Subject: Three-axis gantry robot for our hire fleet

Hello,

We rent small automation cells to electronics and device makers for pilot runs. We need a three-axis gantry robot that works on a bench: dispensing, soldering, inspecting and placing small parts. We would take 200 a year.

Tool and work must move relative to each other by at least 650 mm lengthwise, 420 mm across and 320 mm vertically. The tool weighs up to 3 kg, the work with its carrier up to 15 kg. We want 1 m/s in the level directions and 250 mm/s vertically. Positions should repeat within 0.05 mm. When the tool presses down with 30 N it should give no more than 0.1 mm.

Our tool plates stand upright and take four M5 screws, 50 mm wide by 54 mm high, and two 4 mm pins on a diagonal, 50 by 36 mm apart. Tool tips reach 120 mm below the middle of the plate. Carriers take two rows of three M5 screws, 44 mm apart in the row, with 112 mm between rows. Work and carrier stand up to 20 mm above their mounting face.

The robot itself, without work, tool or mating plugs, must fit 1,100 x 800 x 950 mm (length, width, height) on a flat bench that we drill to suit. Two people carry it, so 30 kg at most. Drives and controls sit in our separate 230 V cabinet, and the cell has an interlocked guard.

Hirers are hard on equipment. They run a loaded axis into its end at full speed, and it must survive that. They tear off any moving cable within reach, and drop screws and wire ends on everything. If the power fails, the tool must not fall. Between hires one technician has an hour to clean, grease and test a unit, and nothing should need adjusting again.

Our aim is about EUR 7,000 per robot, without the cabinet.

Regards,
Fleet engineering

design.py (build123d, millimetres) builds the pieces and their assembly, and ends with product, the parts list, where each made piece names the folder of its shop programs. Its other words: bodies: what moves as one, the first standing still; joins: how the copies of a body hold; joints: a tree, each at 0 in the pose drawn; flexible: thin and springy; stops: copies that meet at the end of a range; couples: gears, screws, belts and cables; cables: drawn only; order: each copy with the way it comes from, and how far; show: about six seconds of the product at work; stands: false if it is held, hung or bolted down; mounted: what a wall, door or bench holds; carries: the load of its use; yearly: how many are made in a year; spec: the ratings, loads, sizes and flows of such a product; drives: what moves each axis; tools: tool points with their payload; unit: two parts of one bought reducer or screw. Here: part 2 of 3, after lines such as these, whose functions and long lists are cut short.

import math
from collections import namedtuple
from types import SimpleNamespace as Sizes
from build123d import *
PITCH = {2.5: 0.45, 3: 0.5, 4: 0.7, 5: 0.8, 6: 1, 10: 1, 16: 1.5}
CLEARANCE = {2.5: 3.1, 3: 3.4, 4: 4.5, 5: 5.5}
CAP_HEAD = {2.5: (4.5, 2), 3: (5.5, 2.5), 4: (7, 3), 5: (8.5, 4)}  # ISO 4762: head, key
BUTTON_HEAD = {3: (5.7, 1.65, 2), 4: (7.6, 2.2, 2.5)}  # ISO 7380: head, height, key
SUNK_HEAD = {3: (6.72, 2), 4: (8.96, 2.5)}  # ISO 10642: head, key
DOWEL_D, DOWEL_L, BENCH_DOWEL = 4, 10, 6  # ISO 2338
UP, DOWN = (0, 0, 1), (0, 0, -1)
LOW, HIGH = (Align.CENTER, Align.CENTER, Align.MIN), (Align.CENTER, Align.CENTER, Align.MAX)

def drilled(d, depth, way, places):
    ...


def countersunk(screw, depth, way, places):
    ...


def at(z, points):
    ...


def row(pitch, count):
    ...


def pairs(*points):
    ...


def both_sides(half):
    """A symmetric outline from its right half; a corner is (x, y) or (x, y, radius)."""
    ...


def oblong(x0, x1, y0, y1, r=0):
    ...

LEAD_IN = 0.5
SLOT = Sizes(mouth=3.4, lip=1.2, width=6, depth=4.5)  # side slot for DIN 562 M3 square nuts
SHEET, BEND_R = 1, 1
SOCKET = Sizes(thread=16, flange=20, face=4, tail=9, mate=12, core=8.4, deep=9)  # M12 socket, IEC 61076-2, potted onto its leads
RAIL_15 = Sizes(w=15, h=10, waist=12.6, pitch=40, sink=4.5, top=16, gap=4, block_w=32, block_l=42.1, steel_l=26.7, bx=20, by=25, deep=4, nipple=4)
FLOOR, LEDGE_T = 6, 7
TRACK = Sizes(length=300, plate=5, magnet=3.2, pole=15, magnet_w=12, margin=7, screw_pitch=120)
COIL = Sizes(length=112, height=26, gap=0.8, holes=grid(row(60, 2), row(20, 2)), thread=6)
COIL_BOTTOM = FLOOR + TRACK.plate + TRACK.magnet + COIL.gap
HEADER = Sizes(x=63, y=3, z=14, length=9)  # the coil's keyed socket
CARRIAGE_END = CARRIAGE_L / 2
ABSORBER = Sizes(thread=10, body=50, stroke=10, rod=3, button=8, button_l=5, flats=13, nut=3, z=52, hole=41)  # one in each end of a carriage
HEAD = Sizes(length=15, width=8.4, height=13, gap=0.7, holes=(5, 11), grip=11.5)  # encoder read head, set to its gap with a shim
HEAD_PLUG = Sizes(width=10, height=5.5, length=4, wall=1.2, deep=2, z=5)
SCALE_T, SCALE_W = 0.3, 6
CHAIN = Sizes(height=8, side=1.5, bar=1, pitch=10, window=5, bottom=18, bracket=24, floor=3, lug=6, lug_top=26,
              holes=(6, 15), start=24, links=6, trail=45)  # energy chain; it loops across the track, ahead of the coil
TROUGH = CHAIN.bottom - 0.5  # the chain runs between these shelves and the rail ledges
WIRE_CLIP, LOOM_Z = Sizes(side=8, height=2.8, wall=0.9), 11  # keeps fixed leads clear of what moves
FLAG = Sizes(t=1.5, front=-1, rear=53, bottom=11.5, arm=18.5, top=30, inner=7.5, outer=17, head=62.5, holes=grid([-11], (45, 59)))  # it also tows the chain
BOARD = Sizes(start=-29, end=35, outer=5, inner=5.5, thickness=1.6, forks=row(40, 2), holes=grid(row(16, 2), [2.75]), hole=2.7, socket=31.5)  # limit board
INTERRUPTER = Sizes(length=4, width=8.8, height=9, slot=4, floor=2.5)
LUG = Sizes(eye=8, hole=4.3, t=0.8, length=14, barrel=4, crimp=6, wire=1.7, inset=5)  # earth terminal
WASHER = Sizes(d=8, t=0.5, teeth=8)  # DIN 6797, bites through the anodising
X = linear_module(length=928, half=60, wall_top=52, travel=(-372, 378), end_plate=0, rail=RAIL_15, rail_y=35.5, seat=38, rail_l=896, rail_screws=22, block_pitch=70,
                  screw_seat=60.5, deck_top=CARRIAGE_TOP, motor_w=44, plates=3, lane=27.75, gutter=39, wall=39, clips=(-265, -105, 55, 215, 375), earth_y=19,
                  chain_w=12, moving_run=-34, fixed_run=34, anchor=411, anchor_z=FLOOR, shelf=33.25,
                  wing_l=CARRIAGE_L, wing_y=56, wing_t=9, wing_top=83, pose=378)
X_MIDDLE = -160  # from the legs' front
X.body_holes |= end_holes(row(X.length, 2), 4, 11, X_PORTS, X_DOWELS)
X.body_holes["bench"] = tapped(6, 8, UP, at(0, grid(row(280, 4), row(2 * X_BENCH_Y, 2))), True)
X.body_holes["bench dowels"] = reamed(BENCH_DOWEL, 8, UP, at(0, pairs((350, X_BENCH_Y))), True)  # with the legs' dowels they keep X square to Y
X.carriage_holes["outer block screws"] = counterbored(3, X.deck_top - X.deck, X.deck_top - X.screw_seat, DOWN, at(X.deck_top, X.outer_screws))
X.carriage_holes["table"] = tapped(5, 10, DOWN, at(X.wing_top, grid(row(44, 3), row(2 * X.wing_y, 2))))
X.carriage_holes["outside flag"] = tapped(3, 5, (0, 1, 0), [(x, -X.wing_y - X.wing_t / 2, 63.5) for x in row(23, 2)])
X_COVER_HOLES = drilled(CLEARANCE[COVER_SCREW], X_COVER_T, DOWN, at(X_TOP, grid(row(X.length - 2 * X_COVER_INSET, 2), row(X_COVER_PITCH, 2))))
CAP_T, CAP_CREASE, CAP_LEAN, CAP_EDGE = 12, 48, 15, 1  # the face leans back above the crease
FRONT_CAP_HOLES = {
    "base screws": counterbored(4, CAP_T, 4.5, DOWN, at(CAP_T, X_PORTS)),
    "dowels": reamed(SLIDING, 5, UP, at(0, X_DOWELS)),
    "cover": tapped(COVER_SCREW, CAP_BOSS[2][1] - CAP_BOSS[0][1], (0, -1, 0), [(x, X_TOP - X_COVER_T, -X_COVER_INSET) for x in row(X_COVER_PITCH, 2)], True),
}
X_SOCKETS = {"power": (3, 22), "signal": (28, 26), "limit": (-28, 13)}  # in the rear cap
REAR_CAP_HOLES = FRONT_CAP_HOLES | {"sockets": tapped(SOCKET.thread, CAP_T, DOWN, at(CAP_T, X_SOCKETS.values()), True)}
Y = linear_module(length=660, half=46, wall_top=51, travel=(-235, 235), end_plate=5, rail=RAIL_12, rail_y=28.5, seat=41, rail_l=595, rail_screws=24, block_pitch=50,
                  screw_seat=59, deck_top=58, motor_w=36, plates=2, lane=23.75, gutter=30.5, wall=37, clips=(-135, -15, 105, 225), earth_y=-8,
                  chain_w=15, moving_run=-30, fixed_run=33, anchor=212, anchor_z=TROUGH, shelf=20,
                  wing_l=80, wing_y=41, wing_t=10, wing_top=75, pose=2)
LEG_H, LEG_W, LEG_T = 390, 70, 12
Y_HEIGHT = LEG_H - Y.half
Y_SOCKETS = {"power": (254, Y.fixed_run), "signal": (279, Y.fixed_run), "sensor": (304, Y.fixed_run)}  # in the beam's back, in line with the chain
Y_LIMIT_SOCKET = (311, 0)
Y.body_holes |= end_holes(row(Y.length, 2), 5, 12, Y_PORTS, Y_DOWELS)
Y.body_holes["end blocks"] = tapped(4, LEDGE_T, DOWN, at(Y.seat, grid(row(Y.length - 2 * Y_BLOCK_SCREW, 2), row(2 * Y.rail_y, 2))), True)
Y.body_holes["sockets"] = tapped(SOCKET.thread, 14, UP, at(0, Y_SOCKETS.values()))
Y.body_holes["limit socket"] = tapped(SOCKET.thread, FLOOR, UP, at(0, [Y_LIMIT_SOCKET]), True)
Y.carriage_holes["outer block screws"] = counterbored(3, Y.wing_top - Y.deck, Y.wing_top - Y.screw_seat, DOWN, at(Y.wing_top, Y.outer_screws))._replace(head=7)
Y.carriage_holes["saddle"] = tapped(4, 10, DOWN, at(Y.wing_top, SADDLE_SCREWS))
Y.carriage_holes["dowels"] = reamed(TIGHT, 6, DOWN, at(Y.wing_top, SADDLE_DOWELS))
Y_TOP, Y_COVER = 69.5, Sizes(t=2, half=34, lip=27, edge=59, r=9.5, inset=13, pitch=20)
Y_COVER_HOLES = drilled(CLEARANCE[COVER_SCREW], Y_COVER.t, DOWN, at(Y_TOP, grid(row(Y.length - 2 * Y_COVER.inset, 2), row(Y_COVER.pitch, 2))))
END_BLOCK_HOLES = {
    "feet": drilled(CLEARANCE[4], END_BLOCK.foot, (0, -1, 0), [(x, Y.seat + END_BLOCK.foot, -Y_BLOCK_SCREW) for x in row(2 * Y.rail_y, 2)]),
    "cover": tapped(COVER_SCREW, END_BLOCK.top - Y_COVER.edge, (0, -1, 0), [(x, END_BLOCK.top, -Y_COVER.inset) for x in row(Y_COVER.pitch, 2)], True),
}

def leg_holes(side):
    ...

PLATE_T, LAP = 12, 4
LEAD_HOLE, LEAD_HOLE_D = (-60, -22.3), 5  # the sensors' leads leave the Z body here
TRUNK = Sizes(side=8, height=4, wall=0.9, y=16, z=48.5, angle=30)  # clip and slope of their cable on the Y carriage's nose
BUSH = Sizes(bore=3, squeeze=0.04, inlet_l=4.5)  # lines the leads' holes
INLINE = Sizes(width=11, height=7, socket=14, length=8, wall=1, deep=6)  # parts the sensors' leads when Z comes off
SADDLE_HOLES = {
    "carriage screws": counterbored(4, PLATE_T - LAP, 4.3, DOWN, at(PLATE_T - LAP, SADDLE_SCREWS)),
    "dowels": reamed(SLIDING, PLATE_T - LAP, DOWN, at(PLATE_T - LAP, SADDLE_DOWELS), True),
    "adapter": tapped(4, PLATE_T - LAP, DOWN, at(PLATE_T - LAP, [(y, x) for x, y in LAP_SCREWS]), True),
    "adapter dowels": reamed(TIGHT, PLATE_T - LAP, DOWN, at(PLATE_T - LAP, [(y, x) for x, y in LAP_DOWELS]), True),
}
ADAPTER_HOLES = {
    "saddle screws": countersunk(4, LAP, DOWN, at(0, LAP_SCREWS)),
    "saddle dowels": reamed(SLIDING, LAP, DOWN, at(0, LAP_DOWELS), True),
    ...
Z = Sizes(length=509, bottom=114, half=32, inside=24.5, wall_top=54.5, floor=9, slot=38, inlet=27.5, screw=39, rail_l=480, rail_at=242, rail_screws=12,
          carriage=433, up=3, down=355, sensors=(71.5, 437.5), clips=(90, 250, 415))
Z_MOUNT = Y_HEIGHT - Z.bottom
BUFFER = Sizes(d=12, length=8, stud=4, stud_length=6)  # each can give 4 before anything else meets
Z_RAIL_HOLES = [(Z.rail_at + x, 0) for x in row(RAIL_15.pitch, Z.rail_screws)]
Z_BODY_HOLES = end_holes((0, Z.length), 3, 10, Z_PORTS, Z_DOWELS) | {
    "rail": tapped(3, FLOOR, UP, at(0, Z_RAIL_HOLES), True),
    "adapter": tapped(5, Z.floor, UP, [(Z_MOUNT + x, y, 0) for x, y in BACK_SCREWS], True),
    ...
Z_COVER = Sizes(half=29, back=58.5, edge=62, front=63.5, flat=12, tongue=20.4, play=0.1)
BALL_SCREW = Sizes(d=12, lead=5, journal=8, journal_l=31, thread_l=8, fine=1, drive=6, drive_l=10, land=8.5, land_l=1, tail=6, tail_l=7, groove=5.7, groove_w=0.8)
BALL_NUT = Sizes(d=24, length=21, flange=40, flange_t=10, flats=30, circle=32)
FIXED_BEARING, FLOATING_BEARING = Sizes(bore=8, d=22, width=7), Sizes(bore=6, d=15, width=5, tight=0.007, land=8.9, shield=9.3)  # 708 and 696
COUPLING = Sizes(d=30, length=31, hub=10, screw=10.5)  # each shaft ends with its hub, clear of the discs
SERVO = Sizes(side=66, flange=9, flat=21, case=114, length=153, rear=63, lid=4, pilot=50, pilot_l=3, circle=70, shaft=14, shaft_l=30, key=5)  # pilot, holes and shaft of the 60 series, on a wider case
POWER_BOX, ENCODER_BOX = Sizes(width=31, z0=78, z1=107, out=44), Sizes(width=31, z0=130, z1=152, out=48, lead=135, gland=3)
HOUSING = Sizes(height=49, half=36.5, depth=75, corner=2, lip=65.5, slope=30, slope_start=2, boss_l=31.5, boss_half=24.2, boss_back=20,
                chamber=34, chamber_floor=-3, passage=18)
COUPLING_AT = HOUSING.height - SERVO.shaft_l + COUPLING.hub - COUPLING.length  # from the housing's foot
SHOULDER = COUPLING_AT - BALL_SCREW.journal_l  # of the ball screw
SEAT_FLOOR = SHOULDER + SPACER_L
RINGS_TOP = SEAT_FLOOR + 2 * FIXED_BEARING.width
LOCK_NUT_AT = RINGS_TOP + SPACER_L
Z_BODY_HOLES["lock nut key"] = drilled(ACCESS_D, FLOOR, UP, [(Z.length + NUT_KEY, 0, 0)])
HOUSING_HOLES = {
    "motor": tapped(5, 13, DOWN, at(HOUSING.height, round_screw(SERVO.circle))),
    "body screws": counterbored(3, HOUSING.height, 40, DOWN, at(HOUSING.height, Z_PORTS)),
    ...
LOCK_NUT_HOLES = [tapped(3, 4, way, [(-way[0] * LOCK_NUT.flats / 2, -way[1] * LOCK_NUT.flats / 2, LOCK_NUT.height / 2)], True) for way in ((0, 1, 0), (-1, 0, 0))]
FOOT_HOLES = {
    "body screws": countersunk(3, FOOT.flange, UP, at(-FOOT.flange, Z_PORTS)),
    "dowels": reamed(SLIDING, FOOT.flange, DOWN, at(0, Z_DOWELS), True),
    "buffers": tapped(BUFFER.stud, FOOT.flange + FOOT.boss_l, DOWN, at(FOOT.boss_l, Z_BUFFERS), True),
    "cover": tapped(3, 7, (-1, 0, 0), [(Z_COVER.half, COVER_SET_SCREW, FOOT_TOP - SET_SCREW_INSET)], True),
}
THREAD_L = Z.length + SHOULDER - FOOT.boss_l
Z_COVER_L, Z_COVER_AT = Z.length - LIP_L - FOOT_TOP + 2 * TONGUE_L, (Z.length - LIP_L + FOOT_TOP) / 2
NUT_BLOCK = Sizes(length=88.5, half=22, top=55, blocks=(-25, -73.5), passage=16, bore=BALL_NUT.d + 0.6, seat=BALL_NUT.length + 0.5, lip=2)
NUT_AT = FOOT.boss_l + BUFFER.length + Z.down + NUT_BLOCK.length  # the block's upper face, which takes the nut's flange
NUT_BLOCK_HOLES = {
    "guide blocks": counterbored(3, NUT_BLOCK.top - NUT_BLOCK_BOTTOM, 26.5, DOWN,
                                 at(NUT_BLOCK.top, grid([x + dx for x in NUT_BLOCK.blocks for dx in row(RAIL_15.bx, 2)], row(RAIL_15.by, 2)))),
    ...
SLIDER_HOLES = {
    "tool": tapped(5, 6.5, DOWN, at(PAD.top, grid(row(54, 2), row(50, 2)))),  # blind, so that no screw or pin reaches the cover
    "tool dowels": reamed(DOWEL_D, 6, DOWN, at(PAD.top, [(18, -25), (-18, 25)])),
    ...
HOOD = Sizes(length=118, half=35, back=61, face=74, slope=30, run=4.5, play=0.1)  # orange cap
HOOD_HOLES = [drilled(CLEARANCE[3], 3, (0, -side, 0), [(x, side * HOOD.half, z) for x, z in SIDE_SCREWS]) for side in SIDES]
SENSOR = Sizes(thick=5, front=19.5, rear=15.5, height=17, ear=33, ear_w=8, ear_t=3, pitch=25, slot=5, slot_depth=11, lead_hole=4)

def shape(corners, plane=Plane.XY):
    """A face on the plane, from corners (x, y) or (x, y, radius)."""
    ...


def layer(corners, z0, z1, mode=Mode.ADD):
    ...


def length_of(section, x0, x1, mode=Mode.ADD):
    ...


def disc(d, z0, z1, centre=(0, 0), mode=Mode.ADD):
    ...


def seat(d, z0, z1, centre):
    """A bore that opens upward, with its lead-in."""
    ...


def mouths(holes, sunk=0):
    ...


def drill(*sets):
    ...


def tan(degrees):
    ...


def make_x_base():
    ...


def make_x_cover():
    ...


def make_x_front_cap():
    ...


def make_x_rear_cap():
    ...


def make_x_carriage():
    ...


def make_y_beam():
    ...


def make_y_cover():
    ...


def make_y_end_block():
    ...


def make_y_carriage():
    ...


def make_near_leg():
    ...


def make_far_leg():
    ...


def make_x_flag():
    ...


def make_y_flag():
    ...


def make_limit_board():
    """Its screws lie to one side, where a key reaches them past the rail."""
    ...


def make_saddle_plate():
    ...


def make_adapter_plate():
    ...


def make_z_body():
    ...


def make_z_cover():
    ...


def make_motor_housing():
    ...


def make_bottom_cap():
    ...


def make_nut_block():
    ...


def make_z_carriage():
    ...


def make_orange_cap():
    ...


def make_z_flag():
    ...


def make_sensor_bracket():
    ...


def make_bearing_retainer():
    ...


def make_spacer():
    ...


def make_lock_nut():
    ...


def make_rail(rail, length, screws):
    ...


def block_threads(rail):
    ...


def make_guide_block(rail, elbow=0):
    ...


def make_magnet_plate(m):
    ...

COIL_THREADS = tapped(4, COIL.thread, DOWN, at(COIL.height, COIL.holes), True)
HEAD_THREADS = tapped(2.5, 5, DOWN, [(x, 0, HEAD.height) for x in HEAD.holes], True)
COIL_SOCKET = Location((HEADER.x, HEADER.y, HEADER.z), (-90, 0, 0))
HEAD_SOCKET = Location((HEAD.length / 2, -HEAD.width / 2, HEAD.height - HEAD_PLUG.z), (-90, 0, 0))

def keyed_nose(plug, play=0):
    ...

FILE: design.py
def make_coil_unit(m):
    with BuildPart() as coil:
        Box(COIL.length, m.motor_w, COIL.height, align=LOW)
        fillet(coil.edges().filter_by(Axis.Z), 3)
        with GridLocations(7 * TRACK.pole / 6, 0, 7, 1):  # six wound teeth face seven poles
            Box(3, m.motor_w - 2 * TRACK.margin, 1, align=LOW, mode=Mode.SUBTRACT)
        layer(oblong(COIL.length / 2, HEADER.x + INLINE.width / 2, HEADER.y, HEADER.y + HEADER.length), HEADER.z - INLINE.height / 2, HEADER.z + INLINE.height / 2)
        extrude(shape(keyed_nose(INLINE), Plane(COIL_SOCKET)), INLINE.deep + 0.2, mode=Mode.SUBTRACT)
        drill(COIL_THREADS)
    return coil.part


def make_scale(m):
    with BuildPart() as tape:
        Box(m.scale_l, SCALE_T, SCALE_W)
    return tape.part


def make_read_head():
    with BuildPart() as head:
        layer(oblong(0, HEAD.length, -HEAD.width / 2, HEAD.width / 2, 1), 0, HEAD.height)
        with Locations((HEAD.length / 2, HEAD.width / 2, HEAD.height / 2)):  # window
            Box(7, 0.6, 4, mode=Mode.SUBTRACT)
        extrude(shape(keyed_nose(HEAD_PLUG), Plane(HEAD_SOCKET)), HEAD_PLUG.deep + 0.2, mode=Mode.SUBTRACT)
        drill(HEAD_THREADS)
    return head.part


def chain_section(m, y, inside=False):
    half, side = CHAIN.height / 2 - inside * CHAIN.bar, inside * CHAIN.side
    return oblong(y - half, y + half, CHAIN.bottom + side, CHAIN.bottom + m.chain_w - side)


def chain_run(m, x, y, links):
    """An end bracket from x on, whose last bar clamps the cables, and the links before it."""
    length_of(chain_section(m, y), x - links * CHAIN.pitch, x + CHAIN.bracket)
    length_of(chain_section(m, y, True), x - links * CHAIN.pitch, x + CHAIN.bracket, Mode.SUBTRACT)
    with Locations(*[(x - (k + 0.5) * CHAIN.pitch, y, m.chain_z) for k in range(links)]):
        Box(CHAIN.window, CHAIN.height, m.chain_w - 2 * CHAIN.side, mode=Mode.SUBTRACT)


def tow_screws(m):
    return countersunk(3, CHAIN.floor, m.tow_holes.way, [(x, y - CHAIN.floor, z) for x, y, z in m.tow_holes.places])


def make_chain_moving_end(m):
    face, top = -m.lane - FLAG.t / 2, CHAIN.bottom + m.chain_w
    with BuildPart() as chain:
        chain_run(m, CHAIN.start, m.moving_run, CHAIN.links)
        length_of(oblong(face - CHAIN.floor, face, CHAIN.bottom, top), CHAIN.start, CHAIN.start + CHAIN.bracket)
        length_of(chain_section(m, m.moving_run - CHAIN.height / 2, True), CHAIN.start, CHAIN.start + CHAIN.bracket - 4, Mode.SUBTRACT)  # open over the screws
        drill(tow_screws(m))
    return chain.part


def make_chain_fixed_end(m):
    face = m.fixed_run - CHAIN.height / 2
    with BuildPart() as chain:
        chain_run(m, m.anchor, m.fixed_run, m.links)
        length_of(oblong(face - CHAIN.lug, face, m.anchor_z, CHAIN.lug_top), m.anchor, m.anchor + CHAIN.bracket)
        drill(m.anchor_holes)
    return chain.part


def make_chain_bend(m):
    links = round(math.pi * m.chain_r / CHAIN.pitch)
    with BuildPart() as chain:
        revolve(shape(chain_section(m, m.chain_r), Plane.YZ), Axis.Z, 180)
        revolve(shape(chain_section(m, m.chain_r, True), Plane.YZ), Axis.Z, 180, mode=Mode.SUBTRACT)
        with Locations((0, 0, m.chain_z)):
            with PolarLocations(m.chain_r, links, 90 + 90 / links, 180):
                Box(CHAIN.height + 1, CHAIN.window, m.chain_w - 2 * CHAIN.side, mode=Mode.SUBTRACT)
    return chain.part


def make_absorber():
    """The button's face is at z = 0; the rod is drawn out and as one with the body"""
    a = ABSORBER
    with BuildPart() as absorber:
        disc(a.button, -a.button_l, 0)
        disc(a.thread, -a.button_l - a.stroke - a.body, -a.button_l - a.stroke)
        chamfer(absorber.edges().filter_by(GeomType.CIRCLE), LEAD_IN)
        disc(a.rod, -a.button_l - a.stroke, -a.button_l)
    return absorber.part


def make_absorber_nut():
    with BuildPart() as nut:
        with BuildSketch():
            RegularPolygon(ABSORBER.flats / 2, 6, major_radius=False, rotation=30)
        extrude(amount=ABSORBER.nut)
        Hole(ABSORBER.thread / 2)
    return nut.part


def make_interrupter():
    i = INTERRUPTER
    with BuildPart() as fork:
        Box(i.length, i.width, i.height, align=LOW)
        with Locations((0, 0, i.floor)):
            Box(i.length, i.slot, i.height, align=LOW, mode=Mode.SUBTRACT)
    return fork.part


def make_cable_clip(c):
    half = c.side / 2
    with BuildPart() as clip:
        Box(c.side, c.side, c.height, align=LOW)
        length_of(oblong(c.wall - half, half - c.wall, c.wall, c.height - c.wall), -half, half, Mode.SUBTRACT)
        length_of(oblong(-half, 0, c.height / 2, c.height / 2 + 0.3), -half, half, Mode.SUBTRACT)  # it opens here
    return clip.part


def make_inline_socket():
    with BuildPart() as socket:
        Box(INLINE.width, INLINE.height, INLINE.socket, align=LOW)
        layer(keyed_nose(INLINE), 0, INLINE.deep + 0.2, Mode.SUBTRACT)
    return socket.part


def make_keyed_plug(p):
    with BuildPart() as plug:
        Box(p.width - 1, p.height - 1, p.length, align=HIGH)
        layer(keyed_nose(p, -0.1), 0, p.deep)
    return plug.part


def make_earth_lug():
    with BuildPart() as lug:
        disc(LUG.eye, 0, LUG.t)
        layer(oblong(0, LUG.length, -LUG.barrel / 2, LUG.barrel / 2), 0, LUG.t)
        Hole(LUG.hole / 2)
        with BuildSketch(Plane.YZ.offset(LUG.length)):
            with Locations((0, LUG.barrel / 2)):
                Circle(LUG.barrel / 2 - 0.2)
                Circle(LUG.wire / 2, mode=Mode.SUBTRACT)
        extrude(amount=-LUG.crimp)
    return lug.part


def make_lock_washer():
    with BuildPart() as washer:
        disc(WASHER.d, 0, WASHER.t)
        Hole(LUG.hole / 2)
        with PolarLocations(WASHER.d / 2, WASHER.teeth):
            Hole(0.8)
    return washer.part


def make_lead_bush(length):
    with BuildPart() as bush:
        disc(LEAD_HOLE_D + BUSH.squeeze, -length, 0)
        Hole(BUSH.bore / 2)
        chamfer(bush.edges().filter_by(GeomType.CIRCLE), 0.3)
    return bush.part


def make_buffer():
    with BuildPart() as buffer:
        disc(BUFFER.d, 0, BUFFER.length)
        fillet(buffer.edges().sort_by(Axis.Z)[-1], 1)
        disc(BUFFER.stud, -BUFFER.stud_length, 0)
    return buffer.part


def make_socket(pins):
    s = SOCKET
    with BuildPart() as socket:
        with BuildSketch():
            RegularPolygon(s.flange / 2, 6)
        extrude(amount=s.face)
        disc(s.thread, -s.tail, 0)
        disc(s.mate, s.face - s.deep, s.face, mode=Mode.SUBTRACT)
        disc(s.core, s.face - s.deep, s.face - 0.5)
        with Locations((0, 0, s.face)):
            with PolarLocations(2.9, pins, 45):
                Cylinder(0.5, s.deep - 1, align=HIGH, mode=Mode.SUBTRACT)
            with Locations((0, s.core / 2)):  # keyway
                Box(0.9, 1, s.deep, align=HIGH, mode=Mode.SUBTRACT)
    return socket.part


def make_power_inlet():
    """It has the pins, so that the live cable's contacts are shrouded."""
    s = SOCKET
    with BuildPart() as inlet:
        with BuildSketch():
            RegularPolygon(s.flange / 2, 6)
        extrude(amount=s.face)
        disc(s.thread, -s.tail, 0)
        disc(s.mate, s.face, s.face + s.deep)
        seat(s.core + 0.2, s.face, s.face + s.deep, (0, 0))
        with Locations((0, 0, s.face)):
            with PolarLocations(2.9, 6):
                Cylinder(0.5, s.deep - 3, align=LOW)
            with Locations((0, s.core / 2)):  # key
                Box(0.8, 1, s.deep - 1, align=LOW)
    return inlet.part


def make_ball_screw():
    b = BALL_SCREW
    with BuildPart() as screw:
        disc(b.d, b.land_l - THREAD_L, 0)
        disc(b.land, -THREAD_L, 0)  # this shoulder touches the inner ring only
        disc(b.journal, 0, b.journal_l)  # h6, so that the bearing pair keeps its preload; the lock nut clamps its inner rings
        disc(b.drive, b.journal_l, b.journal_l + b.drive_l)
        disc(b.tail, -THREAD_L - b.tail_l, -THREAD_L)
        disc(b.tail + FLOATING_BEARING.tight, -THREAD_L - FLOATING_BEARING.width, -THREAD_L)  # bearing seat m5
        ends = screw.edges().filter_by(GeomType.CIRCLE).sort_by(Axis.Z)
        chamfer([ends[0], ends[-1]], 0.4)
        with BuildSketch(Plane.XY.offset(-THREAD_L - FLOATING_BEARING.width)):  # circlip groove, DIN 471
            Circle(b.tail)
            Circle(b.groove / 2, mode=Mode.SUBTRACT)
        extrude(amount=-b.groove_w, mode=Mode.SUBTRACT)
    return screw.part


def make_ball_nut():
    n = BALL_NUT
    with BuildPart() as nut:
        disc(n.flange, 0, n.flange_t)
        Box(n.flange, n.flats, n.flange_t, align=LOW, mode=Mode.INTERSECT)
        disc(n.d - 0.02, -n.length, 0)
        chamfer(nut.edges().sort_by(Axis.Z)[0], 0.8)
        Hole(BALL_SCREW.d / 2)
        with PolarLocations(n.circle / 2, 4, 45):
            Hole(CLEARANCE[4] / 2)
        with Locations(Plane.YZ.offset(n.flange / 2) * Pos(0, n.flange_t / 2)):  # grease nipple
            Cylinder(2, 3)
    return nut.part


def make_inner_ring(bearing):
    section, middle = (bearing.d - bearing.bore) / 2, (bearing.d + bearing.bore) / 4
    with BuildPart() as ring:
        disc(bearing.bore + 0.6 * section, 0, bearing.width)
        with Locations((0, 0, bearing.width / 2)):
            with PolarLocations(middle, 8, 22.5):
                Sphere(0.27 * section)
        Hole(bearing.bore / 2)
    return ring.part


def make_outer_ring(bearing):
    section, middle = (bearing.d - bearing.bore) / 2, (bearing.d + bearing.bore) / 4
    with BuildPart() as ring:
        disc(bearing.d, 0, bearing.width)
        chamfer(ring.edges().filter_by(GeomType.CIRCLE), 0.3)
        Hole(bearing.d / 2 - 0.3 * section)
        with Locations((0, 0, bearing.width / 2)):
            Torus(middle, 0.27 * section + 0.03, mode=Mode.SUBTRACT)
    return ring.part


def make_shielded_ring(inside, outside):
    with BuildPart() as ring:
        disc(outside, 0, FLOATING_BEARING.width)
        Hole(inside / 2)
    return ring.part


def make_circlip():
    inner = BALL_SCREW.groove / 2
    with BuildPart() as ring:
        with BuildSketch():
            with Locations((0, 0.25)):
                Circle(inner + 1.05)
            with Locations((0, -3.4)):
                RectangleRounded(6, 3.2, 1)
            Circle(inner, mode=Mode.SUBTRACT)
            Rectangle(1.5, 6, align=(Align.CENTER, Align.MAX), mode=Mode.SUBTRACT)
            with Locations(*pairs((1.9, -3.8))):
                Circle(0.6, mode=Mode.SUBTRACT)
        extrude(amount=-0.7)
    return ring.part


def make_coupling():
    c = COUPLING
    with BuildPart() as coupling:
        disc(c.d, 0, c.hub)
        disc(c.d, c.hub + 2.5, c.length - c.hub - 2.5)
        disc(c.d, c.length - c.hub, c.length)
        chamfer(coupling.edges().filter_by(GeomType.CIRCLE), LEAD_IN)
        disc(c.d - 5, c.hub, c.length - c.hub)  # two disc packs
        disc(BALL_SCREW.drive, 0, c.hub, mode=Mode.SUBTRACT)
        disc(SERVO.shaft + 1, c.hub, c.length - c.hub, mode=Mode.SUBTRACT)
        seat(SERVO.shaft, c.length - c.hub, c.length, (0, 0))
        layer(oblong(-SERVO.shaft / 2 - 2.3, 0, -SERVO.key / 2, SERVO.key / 2), c.length - c.hub, c.length, Mode.SUBTRACT)  # keyway, DIN 6885
        for z in (0, c.length - c.hub):  # each hub is slit, with its clamp screw across the slit
            layer(oblong(0, c.d / 2, -0.5, 0.5), z, z + c.hub, Mode.SUBTRACT)
            with Locations(Plane.XZ * Pos(c.screw, z + c.hub / 2, 4)):
                Cylinder(3, c.d / 2, align=LOW, mode=Mode.SUBTRACT)
                add(make_cap_screw(3, 10))
    return coupling.part


def servo_section(side):
    half, flat = side / 2, SERVO.flat
    return both_sides([(flat, -half, 2), (half, -flat, 2), (half, flat, 2), (flat, half, 2)])


def make_servo_case():
    s, half = SERVO, SERVO.side / 2
    with BuildPart() as case:
        layer(servo_section(s.side), s.flange, s.case)
        chamfer(case.faces().sort_by(Axis.Z)[-1].edges(), 1)
        layer(servo_section(s.rear), s.case, s.length - s.lid)
        layer(servo_section(s.rear - 2), s.length - s.lid, s.length)  # the encoder's lid
        chamfer(case.faces().sort_by(Axis.Z)[-1].edges(), 0.6)
        with PolarLocations(s.circle / 2 + 0.5, 4, 45):  # flutes for the flange screws
            Cylinder(5.5, s.length, align=LOW, mode=Mode.SUBTRACT)
            Box(10, 11, s.length, align=(Align.MIN, Align.CENTER, Align.MIN), mode=Mode.SUBTRACT)
        layer(oblong(-half, half, -half, half, 4), 0, s.flange)
        with PolarLocations(s.circle / 2, 4, 45):
            Hole(CLEARANCE[5] / 2)
        disc(s.pilot - 0.02, -s.pilot_l, 0)
        disc(s.shaft + 0.1, -s.pilot_l, 20.1, mode=Mode.SUBTRACT)
        for box, screws in ((POWER_BOX, POWER_BOX.z0 + 16), (ENCODER_BOX, ENCODER_BOX.z0 + 5)):  # lead outlets, each with two sunk screws
            length_of(oblong(-box.width / 2, box.width / 2, box.z0, box.z1, 2.5), -box.out, 3 - half)
            chamfer(case.faces().sort_by_distance((-box.out, 0, box.z0 + 5))[0].edges(), 1.2)
            with Locations(*[Location((-box.out, y, screws), (0, -90, 0)) for y in row(17, 2)]):
                Cylinder(3.3, 2.5, align=HIGH, mode=Mode.SUBTRACT)
                add(Pos(0, 0, -2.5) * make_button_screw(3, 4))
        disc(7.5, POWER_BOX.z0 - 3, POWER_BOX.z0, (5.5 - POWER_BOX.out, 0))  # strain reliefs
        with Locations(Location((-ENCODER_BOX.out, 0, ENCODER_BOX.lead), (0, -90, 0))):
            Cone(3.6, 3, ENCODER_BOX.gland, align=LOW)
    return case.part


def make_servo_shaft():
    with BuildPart() as shaft:
        disc(SERVO.shaft, -SERVO.shaft_l, 20)
        chamfer(shaft.edges().sort_by(Axis.Z)[0], LEAD_IN)
        length_of(oblong(-SERVO.key / 2, SERVO.key / 2, -27, -7, 2.4), -SERVO.shaft / 2 - 2, 0)  # key, DIN 6885
    return shaft.part


def make_plug(width, height, grip, nose, ribs=()):
    """A latching cable plug along z; the lead enters at z = 0."""
    with BuildPart() as plug:
        Box(width, height, grip, align=LOW)
        chamfer(plug.edges(), 1)
        layer(oblong(-0.36 * width, 0.36 * width, -0.42 * height, 0.42 * height, 1), grip, grip + nose)
        with Locations((0, 0, grip - 3)):  # collar
            Box(width + 1.5, height + 1.5, 2)
        for z in ribs:
            with Locations((0, 0, z)):
                Box(width - 2, height + 1, 1.5)
        with Locations((0, height / 2, grip)):  # latch
            Box(0.3 * width, 3, nose)
        with Locations((0, 0, grip + nose)):
            with GridLocations(0.22 * width, 0.36 * height, 3, 2):
                Cylinder(1, 6, align=HIGH, mode=Mode.SUBTRACT)
    return plug.part


def make_photo_sensor():
    s = SENSOR
    with BuildPart() as sensor:
        with BuildSketch():
            SlotOverall(s.ear, s.ear_w)
        extrude(amount=s.ear_t)
        length_of(oblong(-s.rear, s.front, 0, s.height, 0.6), -s.thick / 2, s.thick / 2)
        length_of(oblong(s.front - s.slot_depth, s.front, (s.height - s.slot) / 2, (s.height + s.slot) / 2), -s.thick / 2, s.thick / 2, Mode.SUBTRACT)
        drill(drilled(CLEARANCE[3], s.ear_t, UP, [(x, 0, 0) for x in row(s.pitch, 2)]))
    return sensor.part


# ---------------------------------------------------------------- standard parts
def hex_socket(key, top, depth):
    radius = key / math.sqrt(3)
    layer([(radius * math.cos(k * math.pi / 3), radius * math.sin(k * math.pi / 3)) for k in range(6)], top - depth, top, Mode.SUBTRACT)


def make_cap_screw(d, length):
    head, key = CAP_HEAD[d]
    with BuildPart() as screw:
        disc(head, 0, d)
        chamfer(screw.edges().sort_by(Axis.Z)[-1], 0.1 * d)
        disc(d, -length, 0)
        hex_socket(key, d, 0.55 * d)
    return screw.part


def make_button_screw(d, length):
    head, height, key = BUTTON_HEAD[d]
    with BuildPart() as screw:
        with BuildSketch(Plane.XZ):
            with BuildLine():
                Polyline((0.65 * key, height), (0, height), (0, -length), (d / 2, -length), (d / 2, 0), (head / 2, 0), (head / 2, 0.3))
                RadiusArc((0.65 * key, height), (head / 2, 0.3), d)
            make_face()
        revolve(axis=Axis.Z)
        hex_socket(key, height, 0.7 * height)
    return screw.part


def make_sunk_screw(d, length):
    head, key = SUNK_HEAD[d]
    with BuildPart() as screw:
        Cone(d / 2, head / 2, (head - d) / 2, align=HIGH)
        disc(d, -length, 0)
        hex_socket(key, 0, 0.44 * d)
    return screw.part


def make_set_screw(length):
    with BuildPart() as screw:
        disc(3, -length, 0)
        chamfer(screw.edges().sort_by(Axis.Z)[0], 0.4)
        hex_socket(1.5, 0, 1.2)
    return screw.part


def make_dowel():
    with BuildPart() as pin:
        disc(DOWEL_D, 0, DOWEL_L)
        chamfer(pin.edges().filter_by(GeomType.CIRCLE), 0.4)
    return pin.part


def make_square_nut():
    with BuildPart() as nut:
        Box(5.5, 5.5, 1.8, align=HIGH)
        Hole(1.5)
    return nut.part


# ---------------------------------------------------------------- where the copies stand
X_AXIS = Pos(X_MIDDLE, 0, 0)
Y_AXIS = Location(Plane((LEG_W, 0, Y_HEIGHT), x_dir=(0, 1, 0), z_dir=(-1, 0, 0)))
Z_AXIS = Location(Plane((LEG_W - Y.wing_top - PLATE_T, Y.pose, Z.bottom), x_dir=(0, 0, 1), z_dir=(-1, 0, 0)))
X_SLIDE, Y_SLIDE, Z_SLIDE = X_AXIS * Pos(X.pose, 0, 0), Y_AXIS * Pos(Y.pose, 0, 0), Z_AXIS * Pos(Z.carriage, 0, 0)
TURNED = Rot(0, 0, 180)
MODULES = {"X": (X, X_AXIS, X_SLIDE), "Y": (Y, Y_AXIS, Y_SLIDE)}


def end(x):
    return Location(Plane.YZ.offset(x))


def on(frame, points):
    return [frame * Pos(*p) for p in points]


def screws_in(frame, holes):
    return [frame * place for place in mouths(holes, holes.sink)]


def dowels_in(frame, *sets):
    return [frame * place for holes in sets for place in mouths(holes, holes.depth)]


def module_places(m, axis, slide):
    coil, head = slide * Pos(0, 0, COIL_BOTTOM), slide * Pos(CARRIAGE_END, m.head_y, m.nose - HEAD.height)
    boards = on(axis, [(x, -m.lane, FLOOR) for x in m.switches])
    earth = axis * Pos(*m.earth, FLOOR) * Rot(0, 0, -math.copysign(90, m.earth_y))
    return {
        "lock washer": [earth],
        "earth lug": [earth * Pos(0, 0, WASHER.t)],
        "earth screw": [earth * Pos(0, 0, WASHER.t + LUG.t)],
        "rail": on(axis, [(0, y, m.seat) for y in row(2 * m.rail_y, 2)]),
        "rail screw": on(axis, at(m.seat + m.rail.h - m.rail.sink, m.rail_holes)),
        "magnet plate": on(axis, [(x, 0, FLOOR) for x in row(TRACK.length, m.plates)]),
        "track screw": on(axis, at(FLOOR + TRACK.plate, m.track_holes)),
        "scale": [axis * Pos((sum(m.travel) + HEAD.length) / 2 + CARRIAGE_END, m.ledge - SCALE_T / 2, m.scale_z)],
        "limit board": boards,
        "interrupter": [board * Pos(x, 0, BOARD.thickness) for board in boards for x in BOARD.forks],
        "board screw": on(axis, at(FLOOR + BOARD.thickness, m.board_holes)),
        "chain fixed end": [axis],
        "anchor screw": screws_in(axis, m.body_holes["chain"]),
        "chain bend": [axis * Pos(m.bend, m.fixed_run - m.chain_r, 0)],
        "wire clip": [axis * Location((x, -m.gutter, LOOM_Z), (-90, 0, 0)) for x in m.clips],
        "end dowel": dowels_in(axis, m.body_holes["first dowels"], m.body_holes["second dowels"]),
        "guide block": [slide * Pos(x, y, m.seat) * (TURNED if x < 0 else Pos()) for x, y in m.blocks],
        "block screw": screws_in(slide, m.carriage_holes["inner block screws"]) + screws_in(slide, m.carriage_holes["outer block screws"]),
        "coil unit": [coil],
        "coil screw": screws_in(slide, m.carriage_holes["coil unit"]),
        "coil plug": [coil * COIL_SOCKET],
        "absorber": [slide * turn * end(m.length / 2 - m.end_plate - abs(x)) * Pos(0, ABSORBER.z) for turn, x in zip((TURNED, Pos()), m.contact)],
        "absorber nut": [slide * turn * end(CARRIAGE_END) * Pos(0, ABSORBER.z) for turn in (TURNED, Pos())],
        "flag": [slide],
        "flag screw": screws_in(slide * Pos(FLAG.t, 0, 0), m.carriage_holes["flag"]),
        "chain moving end": [slide],
        "tow screw": screws_in(slide, tow_screws(m)),
        "read head": [head],
        "head screw": screws_in(slide, m.carriage_holes["read head"]),
        "head plug": [head * HEAD_SOCKET],
    }


FRONT_CAP, REAR_CAP = X_AXIS * TURNED * end(X.length / 2), X_AXIS * end(X.length / 2)
NEAR_LEG, FAR_LEG = Y_AXIS * end(-Y.length / 2), Y_AXIS * end(Y.length / 2)
END_BLOCKS = [Y_AXIS * turn * end(Y.length / 2) for turn in (TURNED, Pos())]
SADDLE, ADAPTER = Y_SLIDE * Pos(0, 0, Y.wing_top), Z_AXIS * Pos(Z_MOUNT, 0, 0)
Z_FOOT, Z_HEAD, Z_NUT = Z_AXIS * end(0), Z_AXIS * end(Z.length), Z_AXIS * Pos(NUT_AT, 0, 0)
SPINDLE = Z_HEAD * Pos(0, Z.screw)
MOTOR = SPINDLE * Pos(0, 0, HOUSING.height)
ENCODER_PLUG, POWER_PLUG = MOTOR * Location((-152, 0, 113), (0, -90, 0)), MOTOR * Location((-94, 0, 36), (0, -90, 0))
SENSORS = [Z_AXIS * Location((x, -Z.half, Z.slot), (90, 0, 0)) for x in Z.sensors]
TRUNK_CLIP = Y_SLIDE * end(CARRIAGE_END + HEAD.length) * Location((TRUNK.y, TRUNK.z, 0), (0, 0, TRUNK.angle))
INLINE_AT = ADAPTER * Location((LEAD_HOLE[0], 0, -PLATE_T - INLINE.height / 2), (-90, 0, 0))
X_SOCKET_AT = dict(zip(X_SOCKETS, screws_in(REAR_CAP, REAR_CAP_HOLES["sockets"])))
Y_SOCKET_AT = dict(zip(Y_SOCKETS, screws_in(Y_AXIS, Y.body_holes["sockets"])))

PLACES = {f"{letter} {name}": places for letter, module in MODULES.items() for name, places in module_places(*module).items()} | {
    "X cap screw": [place for cap in (FRONT_CAP, REAR_CAP) for place in screws_in(cap, FRONT_CAP_HOLES["base screws"])],
    "X cover screw": screws_in(X_AXIS, X_COVER_HOLES),
    "Signal socket": [X_SOCKET_AT["signal"], Y_SOCKET_AT["signal"]],
    "Power socket": [X_SOCKET_AT["power"], Y_SOCKET_AT["power"]],
    "Limit socket": [X_SOCKET_AT["limit"], *screws_in(Y_AXIS, Y.body_holes["limit socket"])],
    "Y end block": END_BLOCKS,
    "End block screw": [place for block in END_BLOCKS for place in screws_in(block, END_BLOCK_HOLES["feet"])],
    "Y cover screw": screws_in(Y_AXIS, Y_COVER_HOLES),
    "Leg screw": screws_in(NEAR_LEG, leg_holes(-1)["beam screws"]) + screws_in(FAR_LEG, leg_holes(1)["beam screws"]),
    "Saddle dowel": dowels_in(Y_SLIDE, Y.carriage_holes["dowels"]),
    "Saddle screw": screws_in(SADDLE, SADDLE_HOLES["carriage screws"]),
    "Lap dowel": [SADDLE * place for place in mouths(SADDLE_HOLES["adapter dowels"], DOWEL_L - LAP + 0.5)],
    "Adapter screw": screws_in(ADAPTER, ADAPTER_HOLES["saddle screws"]),
    "Adapter dowel": dowels_in(ADAPTER, ADAPTER_HOLES["dowels"]),
    "Z body screw": screws_in(ADAPTER, ADAPTER_HOLES["body screws"]),
    "Z rail screw": on(Z_AXIS, at(FLOOR + RAIL_15.h - RAIL_15.sink, Z_RAIL_HOLES)),
    "Z end dowel": dowels_in(Z_AXIS, Z_BODY_HOLES["first dowels"], Z_BODY_HOLES["second dowels"]),
    "Housing screw": screws_in(Z_HEAD, HOUSING_HOLES["body screws"]),
    "Retainer screw": screws_in(Z_HEAD, HOUSING_HOLES["retainer screws"]),
    "Bottom cap screw": screws_in(Z_FOOT, FOOT_HOLES["body screws"]),
    "Z buffer": screws_in(Z_FOOT, FOOT_HOLES["buffers"]) + screws_in(Z_HEAD, HOUSING_HOLES["buffers"]),

    "Cover set screw": [frame * mouths(holes["cover"], Z_COVER.half - Z_COVER.tongue - 8)[0] for frame, holes in ((Z_FOOT, FOOT_HOLES), (Z_HEAD, HOUSING_HOLES))],
    "Fixed bearing outer ring": on(SPINDLE, [(0, 0, SEAT_FLOOR + k * FIXED_BEARING.width) for k in range(2)]),
    "Fixed bearing inner ring": on(SPINDLE, [(0, 0, SEAT_FLOOR + k * FIXED_BEARING.width) for k in range(2)]),
    "Spacer": on(SPINDLE, [(0, 0, SHOULDER), (0, 0, RINGS_TOP)]),
    "Nut set screw": [SPINDLE * Pos(0, 0, LOCK_NUT_AT) * mouths(holes)[0] for holes in LOCK_NUT_HOLES],
    "Motor screw": screws_in(Z_HEAD * Pos(0, 0, SERVO.flange), HOUSING_HOLES["motor"]),
    "Inlet bush": screws_in(Z_AXIS, Z_BODY_HOLES["lead inlets"]),
    "Outlet bush": screws_in(Z_AXIS, Z_BODY_HOLES["lead outlet"]),
    "Z wire clip": on(Z_AXIS, [(x, LEAD_HOLE[1], Z.floor) for x in Z.clips]),
    "Sensor bracket": SENSORS,
    "Z sensor": [sensor * Pos(0, 0, SHEET) for sensor in SENSORS],
    "Sensor screw": [sensor * Pos(x, 0, SHEET + SENSOR.ear_t) for sensor in SENSORS for x in row(SENSOR.pitch, 2)],
    "Slot nut": [sensor * Pos(x, 0, -SLOT.lip) for sensor in SENSORS for x in row(SENSOR.pitch, 2)],
    "Z guide block": [Z_NUT * Pos(x, 0, FLOOR) for x in NUT_BLOCK.blocks],
    "Z block screw": screws_in(Z_NUT, NUT_BLOCK_HOLES["guide blocks"]),
    "Flange screw": screws_in(Z_NUT * Pos(BALL_NUT.flange_t, 0, 0), NUT_BLOCK_HOLES["ball nut"]),
    "Z carriage dowel": dowels_in(Z_NUT, NUT_BLOCK_HOLES["dowels"]),
    "Z carriage screw": screws_in(Z_SLIDE, SLIDER_HOLES["block screws"]),
    "Orange cap screw": screws_in(Z_SLIDE * Pos(0, -SHEET, 0), HOOD_HOLES[0]) + screws_in(Z_SLIDE, HOOD_HOLES[1]),
}


def copies(name, piece):
    return [place * piece for place in PLACES[name]]


if __name__ == "__main__":
    board, interrupter, wire_clip, dowel = make_limit_board(), make_interrupter(), make_cable_clip(WIRE_CLIP), make_dowel()
    head, head_plug, plug = make_read_head(), make_keyed_plug(HEAD_PLUG), make_keyed_plug(INLINE)
    absorber, absorber_nut = make_absorber(), make_absorber_nut()
    washer, lug, earth_screw = make_lock_washer(), make_earth_lug(), make_button_screw(4, 6)
    assembly = Compound(children=[
        X_AXIS * make_x_base(),  # X base-1
        X_AXIS * make_x_cover(),  # X cover-1
        FRONT_CAP * make_x_front_cap(),  # X front cap-1
        REAR_CAP * make_x_rear_cap(),  # X rear cap-1
        *copies("X cap screw", make_cap_screw(4, 16)),  # X cap screw
        *copies("X cover screw", make_button_screw(4, 10)),  # X cover screw
        *copies("X end dowel", dowel),  # X end dowel
        *copies("X rail", make_rail(X.rail, X.rail_l, X.rail_screws)),  # X rail
        *copies("X rail screw", make_cap_screw(3, 12)),  # X rail screw
        *copies("X magnet plate", make_magnet_plate(X)),  # X magnet plate
        *copies("X track screw", make_button_screw(3, 10)),  # X track screw
        *copies("X scale", make_scale(X)),  # X scale
        *copies("X limit board", board),  # X limit board
        *copies("X interrupter", interrupter),  # X interrupter
        *copies("X board screw", make_cap_screw(2.5, 6)),  # X board screw
        *copies("X chain fixed end", make_chain_fixed_end(X)),  # X chain fixed end
        *copies("X anchor screw", make_cap_screw(3, 8)),  # X anchor screw
        *copies("X chain bend", make_chain_bend(X)),  # X chain bend
        *copies("X wire clip", wire_clip),  # X wire clip
        *copies("X lock washer", washer),  # X lock washer
        *copies("X earth lug", lug),  # X earth lug
        *copies("X earth screw", earth_screw),  # X earth screw
        X_SLIDE * make_x_carriage(),  # X carriage-1
        *copies("X guide block", make_guide_block(X.rail)),  # X guide block
        *copies("X block screw", make_cap_screw(3, 10)),  # X block screw
        *copies("X coil unit", make_coil_unit(X)),  # X coil unit
        *copies("X coil screw", make_cap_screw(4, 20)),  # X coil screw
        *copies("X flag", make_x_flag()),  # X flag
        *copies("X flag screw", make_button_screw(3, 6)),  # X flag screw
        *copies("X chain moving end", make_chain_moving_end(X)),  # X chain moving end
        *copies("X tow screw", make_sunk_screw(3, 6)),  # X tow screw
        *copies("X read head", head),  # X read head
        *copies("X head screw", make_cap_screw(2.5, 16)),  # X head screw
        *copies("X head plug", head_plug),  # X head plug
        *copies("X coil plug", plug),  # X coil plug
        *copies("X absorber", absorber),  # X absorber
        *copies("X absorber nut", absorber_nut),  # X absorber nut
        NEAR_LEG * make_near_leg(),  # Near leg-1
        FAR_LEG * make_far_leg(),  # Far leg-1
        *copies("Leg screw", make_cap_screw(5, 16)),  # Leg screw
        Y_AXIS * make_y_beam(),  # Y beam-1
        Y_AXIS * make_y_cover(),  # Y cover-1
        *copies("Y end block", make_y_end_block()),  # Y end block
        *copies("End block screw", make_cap_screw(4, 12)),  # End block screw
        *copies("Y cover screw", make_button_screw(4, 10)),  # Y cover screw
        *copies("Y end dowel", dowel),  # Y end dowel
        *copies("Y rail", make_rail(Y.rail, Y.rail_l, Y.rail_screws)),  # Y rail
        *copies("Y rail screw", make_cap_screw(3, 10)),  # Y rail screw
        *copies("Y magnet plate", make_magnet_plate(Y)),  # Y magnet plate
        *copies("Y track screw", make_button_screw(3, 10)),  # Y track screw
        *copies("Y scale", make_scale(Y)),  # Y scale
        *copies("Y limit board", board),  # Y limit board
        *copies("Y interrupter", interrupter),  # Y interrupter
        *copies("Y board screw", make_cap_screw(2.5, 6)),  # Y board screw
        *copies("Y chain fixed end", make_chain_fixed_end(Y)),  # Y chain fixed end
        *copies("Y anchor screw", make_cap_screw(3, 20)),  # Y anchor screw
        *copies("Y chain bend", make_chain_bend(Y)),  # Y chain bend
        *copies("Y wire clip", wire_clip),  # Y wire clip
        *copies("Y lock washer", washer),  # Y lock washer
        *copies("Y earth lug", lug),  # Y earth lug
        *copies("Y earth screw", earth_screw),  # Y earth screw
        *copies("Signal socket", make_socket(8)),  # Signal socket
        *copies("Limit socket", make_socket(12)),  # Limit socket
        *copies("Power socket", make_power_inlet()),  # Power socket
        Y_SOCKET_AT["sensor"] * make_socket(4),  # Sensor socket-1
        Y_SLIDE * make_y_carriage(),  # Y carriage-1
        *copies("Y guide block", make_guide_block(Y.rail)),  # Y guide block
        *copies("Y block screw", make_cap_screw(3, 8)),  # Y block screw
        *copies("Y coil unit", make_coil_unit(Y)),  # Y coil unit
        *copies("Y coil screw", make_cap_screw(4, 20)),  # Y coil screw
        *copies("Y flag", make_y_flag()),  # Y flag
        *copies("Y flag screw", make_button_screw(3, 6)),  # Y flag screw
        *copies("Y chain moving end", make_chain_moving_end(Y)),  # Y chain moving end
        *copies("Y tow screw", make_sunk_screw(3, 6)),  # Y tow screw
        *copies("Y read head", head),  # Y read head
        *copies("Y head screw", make_cap_screw(2.5, 16)),  # Y head screw
        *copies("Y head plug", head_plug),  # Y head plug
        *copies("Y coil plug", plug),  # Y coil plug
        *copies("Y absorber", absorber),  # Y absorber
        *copies("Y absorber nut", absorber_nut),  # Y absorber nut
        SADDLE * make_saddle_plate(),  # Saddle plate-1
        *copies("Saddle dowel", dowel),  # Saddle dowel
        *copies("Saddle screw", make_cap_screw(4, 12)),  # Saddle screw
        *copies("Lap dowel", dowel),  # Lap dowel
        ADAPTER * make_adapter_plate(),  # Adapter plate-1
        *copies("Adapter screw", make_sunk_screw(4, 12)),  # Adapter screw
        *copies("Adapter dowel", dowel),  # Adapter dowel
        *copies("Z body screw", make_cap_screw(5, 14)),  # Z body screw
        Z_AXIS * make_z_body(),  # Z body-1
        Z_AXIS * Pos(Z_COVER_AT, 0, 0) * make_z_cover(),  # Z cover-1
        *copies("Cover set screw", make_set_screw(8)),  # Cover set screw
        Z_AXIS * Pos(Z.rail_at, 0, FLOOR) * make_rail(RAIL_15, Z.rail_l, Z.rail_screws),  # Z rail-1
        *copies("Z rail screw", make_cap_screw(3, 10)),  # Z rail screw
        *copies("Z end dowel", dowel),  # Z end dowel
        Z_HEAD * make_motor_housing(),  # Motor housing-1
        *copies("Housing screw", make_cap_screw(3, 16)),  # Housing screw
        Z_HEAD * Pos(0, 0, RINGS_TOP) * make_bearing_retainer(),  # Bearing retainer-1
        *copies("Retainer screw", make_sunk_screw(3, 25)),  # Retainer screw
        *copies("Fixed bearing outer ring", make_outer_ring(FIXED_BEARING)),  # Fixed bearing outer ring
        *copies("Fixed bearing inner ring", make_inner_ring(FIXED_BEARING)),  # Fixed bearing inner ring
        Z_FOOT * make_bottom_cap(),  # Bottom cap-1
        *copies("Bottom cap screw", make_sunk_screw(3, 12)),  # Bottom cap screw
        Z_FOOT * Pos(0, Z.screw) * make_shielded_ring(FLOATING_BEARING.shield, FLOATING_BEARING.d),  # Floating bearing outer ring-1
        Z_FOOT * Pos(0, Z.screw) * make_shielded_ring(FLOATING_BEARING.bore, FLOATING_BEARING.land),  # Floating bearing inner ring-1
        Z_FOOT * Pos(0, Z.screw) * make_circlip(),  # Circlip-1
        *copies("Z buffer", make_buffer()),  # Z buffer
        SPINDLE * Pos(0, 0, SHOULDER) * make_ball_screw(),  # Ball screw-1
        *copies("Spacer", make_spacer()),  # Spacer
        SPINDLE * Pos(0, 0, LOCK_NUT_AT) * make_lock_nut(),  # Lock nut-1
        *copies("Nut set screw", make_set_screw(3)),  # Nut set screw
        SPINDLE * Pos(0, 0, COUPLING_AT) * make_coupling(),  # Coupling-1
        MOTOR * make_servo_case(),  # Servo case-1
        MOTOR * make_servo_shaft(),  # Servo shaft-1
        ENCODER_PLUG * Rot(0, 0, -45) * make_plug(20, 10, 33, 21, ribs=[42]),  # Encoder plug-1
        POWER_PLUG * Rot(0, 0, -90) * make_plug(12, 10, 17, 13),  # Motor plug-1
        *copies("Motor screw", make_cap_screw(5, 20)),  # Motor screw
        *copies("Sensor bracket", make_sensor_bracket()),  # Sensor bracket
        *copies("Z sensor", make_photo_sensor()),  # Z sensor
        *copies("Sensor screw", make_button_screw(3, 8)),  # Sensor screw
        *copies("Slot nut", make_square_nut()),  # Slot nut
        *copies("Inlet bush", make_lead_bush(BUSH.inlet_l)),  # Inlet bush
        *copies("Outlet bush", make_lead_bush(Z.floor)),  # Outlet bush
        *copies("Z wire clip", wire_clip),  # Z wire clip
        TRUNK_CLIP * make_cable_clip(TRUNK),  # Trunk clip-1
        INLINE_AT * make_inline_socket(),  # Inline socket-1
        INLINE_AT * plug,  # Inline plug-1
        Z_NUT * make_nut_block(),  # Nut block-1
        Z_NUT * end(0) * Pos(0, Z.screw) * make_ball_nut(),  # Ball nut-1
        *copies("Flange screw", make_cap_screw(4, 16)),  # Flange screw
        *copies("Z guide block", make_guide_block(RAIL_15, elbow=90)),  # Z guide block
        *copies("Z block screw", make_cap_screw(3, 10)),  # Z block screw
        Z_SLIDE * make_z_carriage(),  # Z carriage-1
        *copies("Z carriage dowel", dowel),  # Z carriage dowel
        *copies("Z carriage screw", make_sunk_screw(3, 8)),  # Z carriage screw
        Z_SLIDE * make_orange_cap(),  # Orange cap-1
        Z_SLIDE * Pos(0, -HOOD.half, 0) * make_z_flag(),  # Z flag-1
        *copies("Orange cap screw", make_button_screw(3, 8)),  # Orange cap screw
    ])


# ---------------------------------------------------------------- leads
RIBBON_T = 1
CHAIN_CABLES = {"power": Sizes(d=4.2, z=22, finish="orange rubber"), "signal": Sizes(d=3.3, z=26.3, finish="grey rubber"),
                "sensor": Sizes(d=2.2, z=29.7, finish="black rubber")}  # screened and sheathed, side by side in the chain
CABLE_R = 13  # their fixed bends
X_TAILS = X.length / 2 + CAP_T - SOCKET.tail  # where the leads leave the sockets' potting


def way(body, frame, *corners):
    """Corners (x, y, z) or (x, y, z, bend radius) of a lead, on one body."""
    return [(body, (frame * Pos(*c[:3])).position, c[3] if len(c) > 3 else 0) for c in corners]


def lead(d, corners, finish="black rubber"):
    """A cable along straight runs, bent at each corner."""
    runs = [(b[1] - a[1]).normalized() for a, b in zip(corners, corners[1:])]
    points = [(corners[0][0], corners[0][1], runs[0])]
    for (body, corner, radius), before, after in zip(corners[1:], runs, runs[1:]):
        back = (radius or 3.05 * d) * tan(before.get_angle(after) / 2)
        points += [(body, corner - before * back, before), (body, corner + after * back, after)]
    points.append((corners[-1][0], corners[-1][1], runs[-1]))
    points = [p for p, following in zip(points, points[1:]) if (following[1] - p[1]).length > 0.3] + points[-1:]
    return {"d": d, "finish": finish, "through": [[body, [round(v, 2) for v in p], [round(v, 3) for v in run]] for body, p, run in points]}


def chain_cable(letter, kind, start):
    """From its plug on the carriage round the flag, through the chain and into its socket."""
    (m, axis, slide), cable, name = MODULES[letter], CHAIN_CABLES[kind], letter.lower()
    corners = (start + way(f"{name} carriage", slide, (CHAIN.start - CHAIN.links * CHAIN.pitch, m.moving_run, cable.z))
               + way(f"{name} chain", axis, *[(m.bend - m.chain_r, y, cable.z, m.chain_r) for y in (m.moving_run, m.fixed_run)])
               + way("frame", axis, *[(x, m.fixed_run, cable.z) for x in (m.anchor - m.links * CHAIN.pitch, m.anchor + CHAIN.bracket)]))
    if letter == "X":
        (y, z), turn = X_SOCKETS[kind], X_TAILS - CABLE_R
        to_socket = {"power": [(turn, m.fixed_run, z), (turn, y, z), (X_TAILS, y, z)], "signal": [(turn - 10, m.fixed_run, z), (turn + 7, y + 3, z), (X_TAILS, y + 3, z)]}[kind]
    else:
        to_socket = [(*Y_SOCKETS[kind], cable.z), (*Y_SOCKETS[kind], SOCKET.tail)]
    return lead(cable.d, corners + way("frame", axis, *to_socket), cable.finish)


def module_leads(letter):
    m, axis, slide = MODULES[letter]
    carriage, chain, leads = f"{letter.lower()} carriage", f"{letter.lower()} chain", []
    plugs = {"power": (HEADER.x, HEADER.y - INLINE.length, COIL_BOTTOM + HEADER.z),
             "signal": (CARRIAGE_END + HEAD.length / 2, m.head_y - HEAD.width / 2 - HEAD_PLUG.length, m.nose - HEAD_PLUG.z)}
    for kind, (x, y, z) in plugs.items():
        leads.append(chain_cable(letter, kind, way(carriage, slide, (x, y, z), (x, -FLAG.inner, z), (x, m.moving_run, CHAIN_CABLES[kind].z, CABLE_R))))
    wall, low = WIRE_CLIP.height / 2 - m.gutter, FLOOR + BOARD.thickness + 1.5
    front, rear = (x + BOARD.end - 0.5 for x in m.switches)
    ribbons = ([(front, -m.lane, low), (front + 5, -m.lane, low), (front + 15, -m.lane - 4, low), (front + 30, wall, LOOM_Z), (rear, wall, LOOM_Z)],  # under the flag's path, then along the clips
               [(rear, -m.lane, low)])
    for corners, aside in zip(ribbons, row(3, 2)):
        _, y, z = corners[-1]
        if letter == "X":
            pin = (X_SOCKETS["limit"][0] + aside, X_SOCKETS["limit"][1])
            corners += [(rear + 3, y, z), (X_TAILS - 6, *pin), (X_TAILS, *pin)]
        else:
            x, over = Y_LIMIT_SOCKET[0] - aside, SOCKET.tail + 3.5
            corners += [(x, y, z), (x, y / 2, over), (x, Y_LIMIT_SOCKET[1], over), (x, Y_LIMIT_SOCKET[1], SOCKET.tail)]
        leads.append(lead(RIBBON_T, way("frame", axis, *corners), "grey rubber"))
    return leads + [
        lead(CHAIN.height, way(body, frame, (x, y, m.chain_z)) + way(chain, axis, (m.bend, y, m.chain_z)), "black plastic")
        for body, frame, x, y in ((carriage, slide, CHAIN.start - CHAIN.links * CHAIN.pitch, m.moving_run), ("frame", axis, m.anchor - m.links * CHAIN.pitch, m.fixed_run))]


def earth_lead(letter):
    """From the power socket to the terminal on the extrusion's floor."""
    m, axis, _ = MODULES[letter]
    (x, y), low, high = m.earth, FLOOR + WASHER.t + LUG.barrel / 2, TROUGH + 1.5
    mouth, riser = (y - math.copysign(LUG.length + out, y) for out in (0, 6))
    socket, beside = Y_SOCKETS["power"][0], Y.fixed_run - 4
    to_socket = [(X_TAILS, riser, high)] if letter == "X" else [(x, beside, high), (socket, beside, high), (socket, beside, SOCKET.tail)]
    return lead(LUG.wire, way("frame", axis, (x, mouth, low), (x, riser, low), (x, riser, high), *to_socket), "green-yellow plastic")


def sensor_lead(x):
    """Into the Z body behind the nut block's path, along its floor, and out through the adapter to the inline plug."""
    hole, y, wall = Z_MOUNT + LEAD_HOLE[0], LEAD_HOLE[1], -Z.inside - RIBBON_T / 2
    outlet = hole + math.copysign(RIBBON_T / 2, x - hole)
    floor, back = Z.floor + WIRE_CLIP.height / 2, -PLATE_T - INLINE.height / 2
    return lead(RIBBON_T, way("y carriage", Z_AXIS, (x, -Z.half - SHEET, Z.inlet), (x, wall, Z.inlet), (x, wall, floor), (x + math.copysign(12, outlet - x), y, floor),
                              (outlet, y, floor), (outlet, y, back), (outlet, -INLINE.length, back)))


def sensor_trunk():
    """From the inline socket into the beam's lower slot, through the clip on the nose and behind the absorber to the chain."""
    x, slot, level = CARRIAGE_END + HEAD.length + TRUNK.height / 2, (Y.wall_top + Y_COVER.edge) / 2, CHAIN_CABLES["sensor"].z
    slope = [(x, TRUNK.y + (z - TRUNK.z) / tan(TRUNK.angle), z) for z in (slot, level)]
    return chain_cable("Y", "sensor", way("y carriage", INLINE_AT, (0, 0, INLINE.socket), (0, 0, x))
                       + way("y carriage", Y_SLIDE, (x, -LEAD_HOLE[0], slot), *slope, (x, Y.moving_run, level)))


SERVO_LEADS = [
    lead(4.5, way("y carriage", MOTOR, *[(-ENCODER_BOX.out - ENCODER_BOX.gland - x, 0, ENCODER_BOX.lead) for x in (0, 3.5)], (-107, 0, 113, 150))
         + way("y carriage", ENCODER_PLUG, (0, 0, 0))),
    lead(4.5, way("y carriage", MOTOR, (5.5 - POWER_BOX.out, 0, POWER_BOX.z0 - 3), (5.5 - POWER_BOX.out, 0, 36, 14)) + way("y carriage", POWER_PLUG, (0, 0, 0))),
]


# ---------------------------------------------------------------- product
def every(*names):
    return [f"{name}-{k + 1}" for name in names for k in range(len(PLACES.get(name, [name])))]


def made(folder, material="aluminium 6061-T6", finish="anodised aluminium"):
    return {"folder": folder, "material": material, "finish": finish}


def unit(name, material, finish, grams, *threads):
    return {"bought": name, "material": material, "finish": finish, "grams": grams} | ({"threads": list(threads)} if threads else {})


def thread(male, d, pitch, z0, z1):
    return {"male": male, "d": d, "pitch": pitch, "from": [0, 0, z0], "to": [0, 0, z1]}


def threads_of(holes):
    return [{"male": False, "d": holes.d, "pitch": PITCH[holes.d], "from": list(p), "to": list(Vector(p) + Vector(holes.way) * holes.depth)} for p in holes.places]


def screw(name, finish="blackened steel"):
    return {"bought": name, "finish": finish}


def put(names, side, travel):
    return {"put": names, "from": list(side), "travel": travel}


def module_pieces(letter, guide, rail_grams, block_grams, motor, plate_grams, coil_grams):
    m = MODULES[letter][0]
    encoder = f"optical linear encoder 5 V, 1 um, tape scale {m.scale_l} long with read head"
    chain_l = m.anchor + m.pose + CHAIN.start - 2 * m.bend + math.pi * m.chain_r
    chain = f"energy chain {CHAIN.height} x {m.chain_w}, snap-open, {round(chain_l / CHAIN.pitch)} links of {CHAIN.pitch}, with end brackets and strain relief"
    pieces = {
        "rail": unit(guide, "bearing steel", "blackened steel", rail_grams),
        "guide block": unit(guide, "bearing steel", "ground steel", block_grams, *threads_of(block_threads(m.rail))),
        "magnet plate": unit(motor, "steel", "nickel", plate_grams),
        "coil unit": unit(motor, "steel", "black paint", coil_grams, *threads_of(COIL_THREADS)),
        "scale": unit(encoder, "stainless steel", "gold", 10),
        "read head": unit(encoder, "aluminium", "black paint", 5, *threads_of(HEAD_THREADS)),
        "limit board": made("limit_board", "FR4", "green plastic"),
        "interrupter": unit("slotted photo interrupter, surface mount, 4 mm slot", "PPS", "black plastic", 0.3),
        "chain fixed end": unit(chain, "PA6", "black plastic", round(0.04 * chain_l), *threads_of(m.anchor_holes)),
        "chain bend": unit(chain, "PA6", "black plastic", 5),
        "chain moving end": unit(chain, "PA6", "black plastic", 5),
        "coil plug": unit("latching keyed plug, 6 shrouded contacts, 300 V, 5 A, moulded on the power socket's lead", "PA6", "black plastic", 1),
        "head plug": unit("latching keyed plug, 8 contacts, 50 V, 1 A, moulded on the signal socket's lead", "PA6", "black plastic", 0.3),
        "wire clip": SMALL_CLIP,
        "absorber": unit("hydraulic shock absorber M10 x 1, stroke 10, 15 J, self-compensating", "steel", "blackened steel", 22,
                         thread(True, ABSORBER.thread, PITCH[ABSORBER.thread], -ABSORBER.button_l - ABSORBER.stroke, -ABSORBER.button_l - ABSORBER.stroke - ABSORBER.body)),
        "absorber nut": unit("thin nut M10 x 1, 13 across flats", "steel", "zinc steel", 2, thread(False, ABSORBER.thread, PITCH[ABSORBER.thread], ABSORBER.nut, 0)),
        "earth lug": unit("bare ring terminal 0.75 mm2, M4", "copper", "tin", 0.9),
        "lock washer": unit("toothed lock washer M4, DIN 6797 A", "spring steel", "zinc steel", 0.1),
        "earth screw": screw("ISO7380 M4x6", "stainless steel"),
        "cover": made(f"{letter.lower()}_cover", PROFILE),
        "carriage": made(f"{letter.lower()}_carriage"),
        "flag": made(f"{letter.lower()}_flag", *STAINLESS),
        "cover screw": screw("ISO7380 M4x10", "stainless steel"),
        "track screw": screw("ISO7380 M3x10", "stainless steel"),
        "board screw": screw("ISO4762 M2.5x6"),
        "coil screw": screw("ISO4762 M4x20"),
        "flag screw": screw("ISO7380 M3x6"),
        "tow screw": screw("ISO10642 M3x6"),
        "head screw": screw("ISO4762 M2.5x16"),
        "end dowel": DOWEL,
    }
    return {f"{letter} {name}": piece for name, piece in pieces.items()}
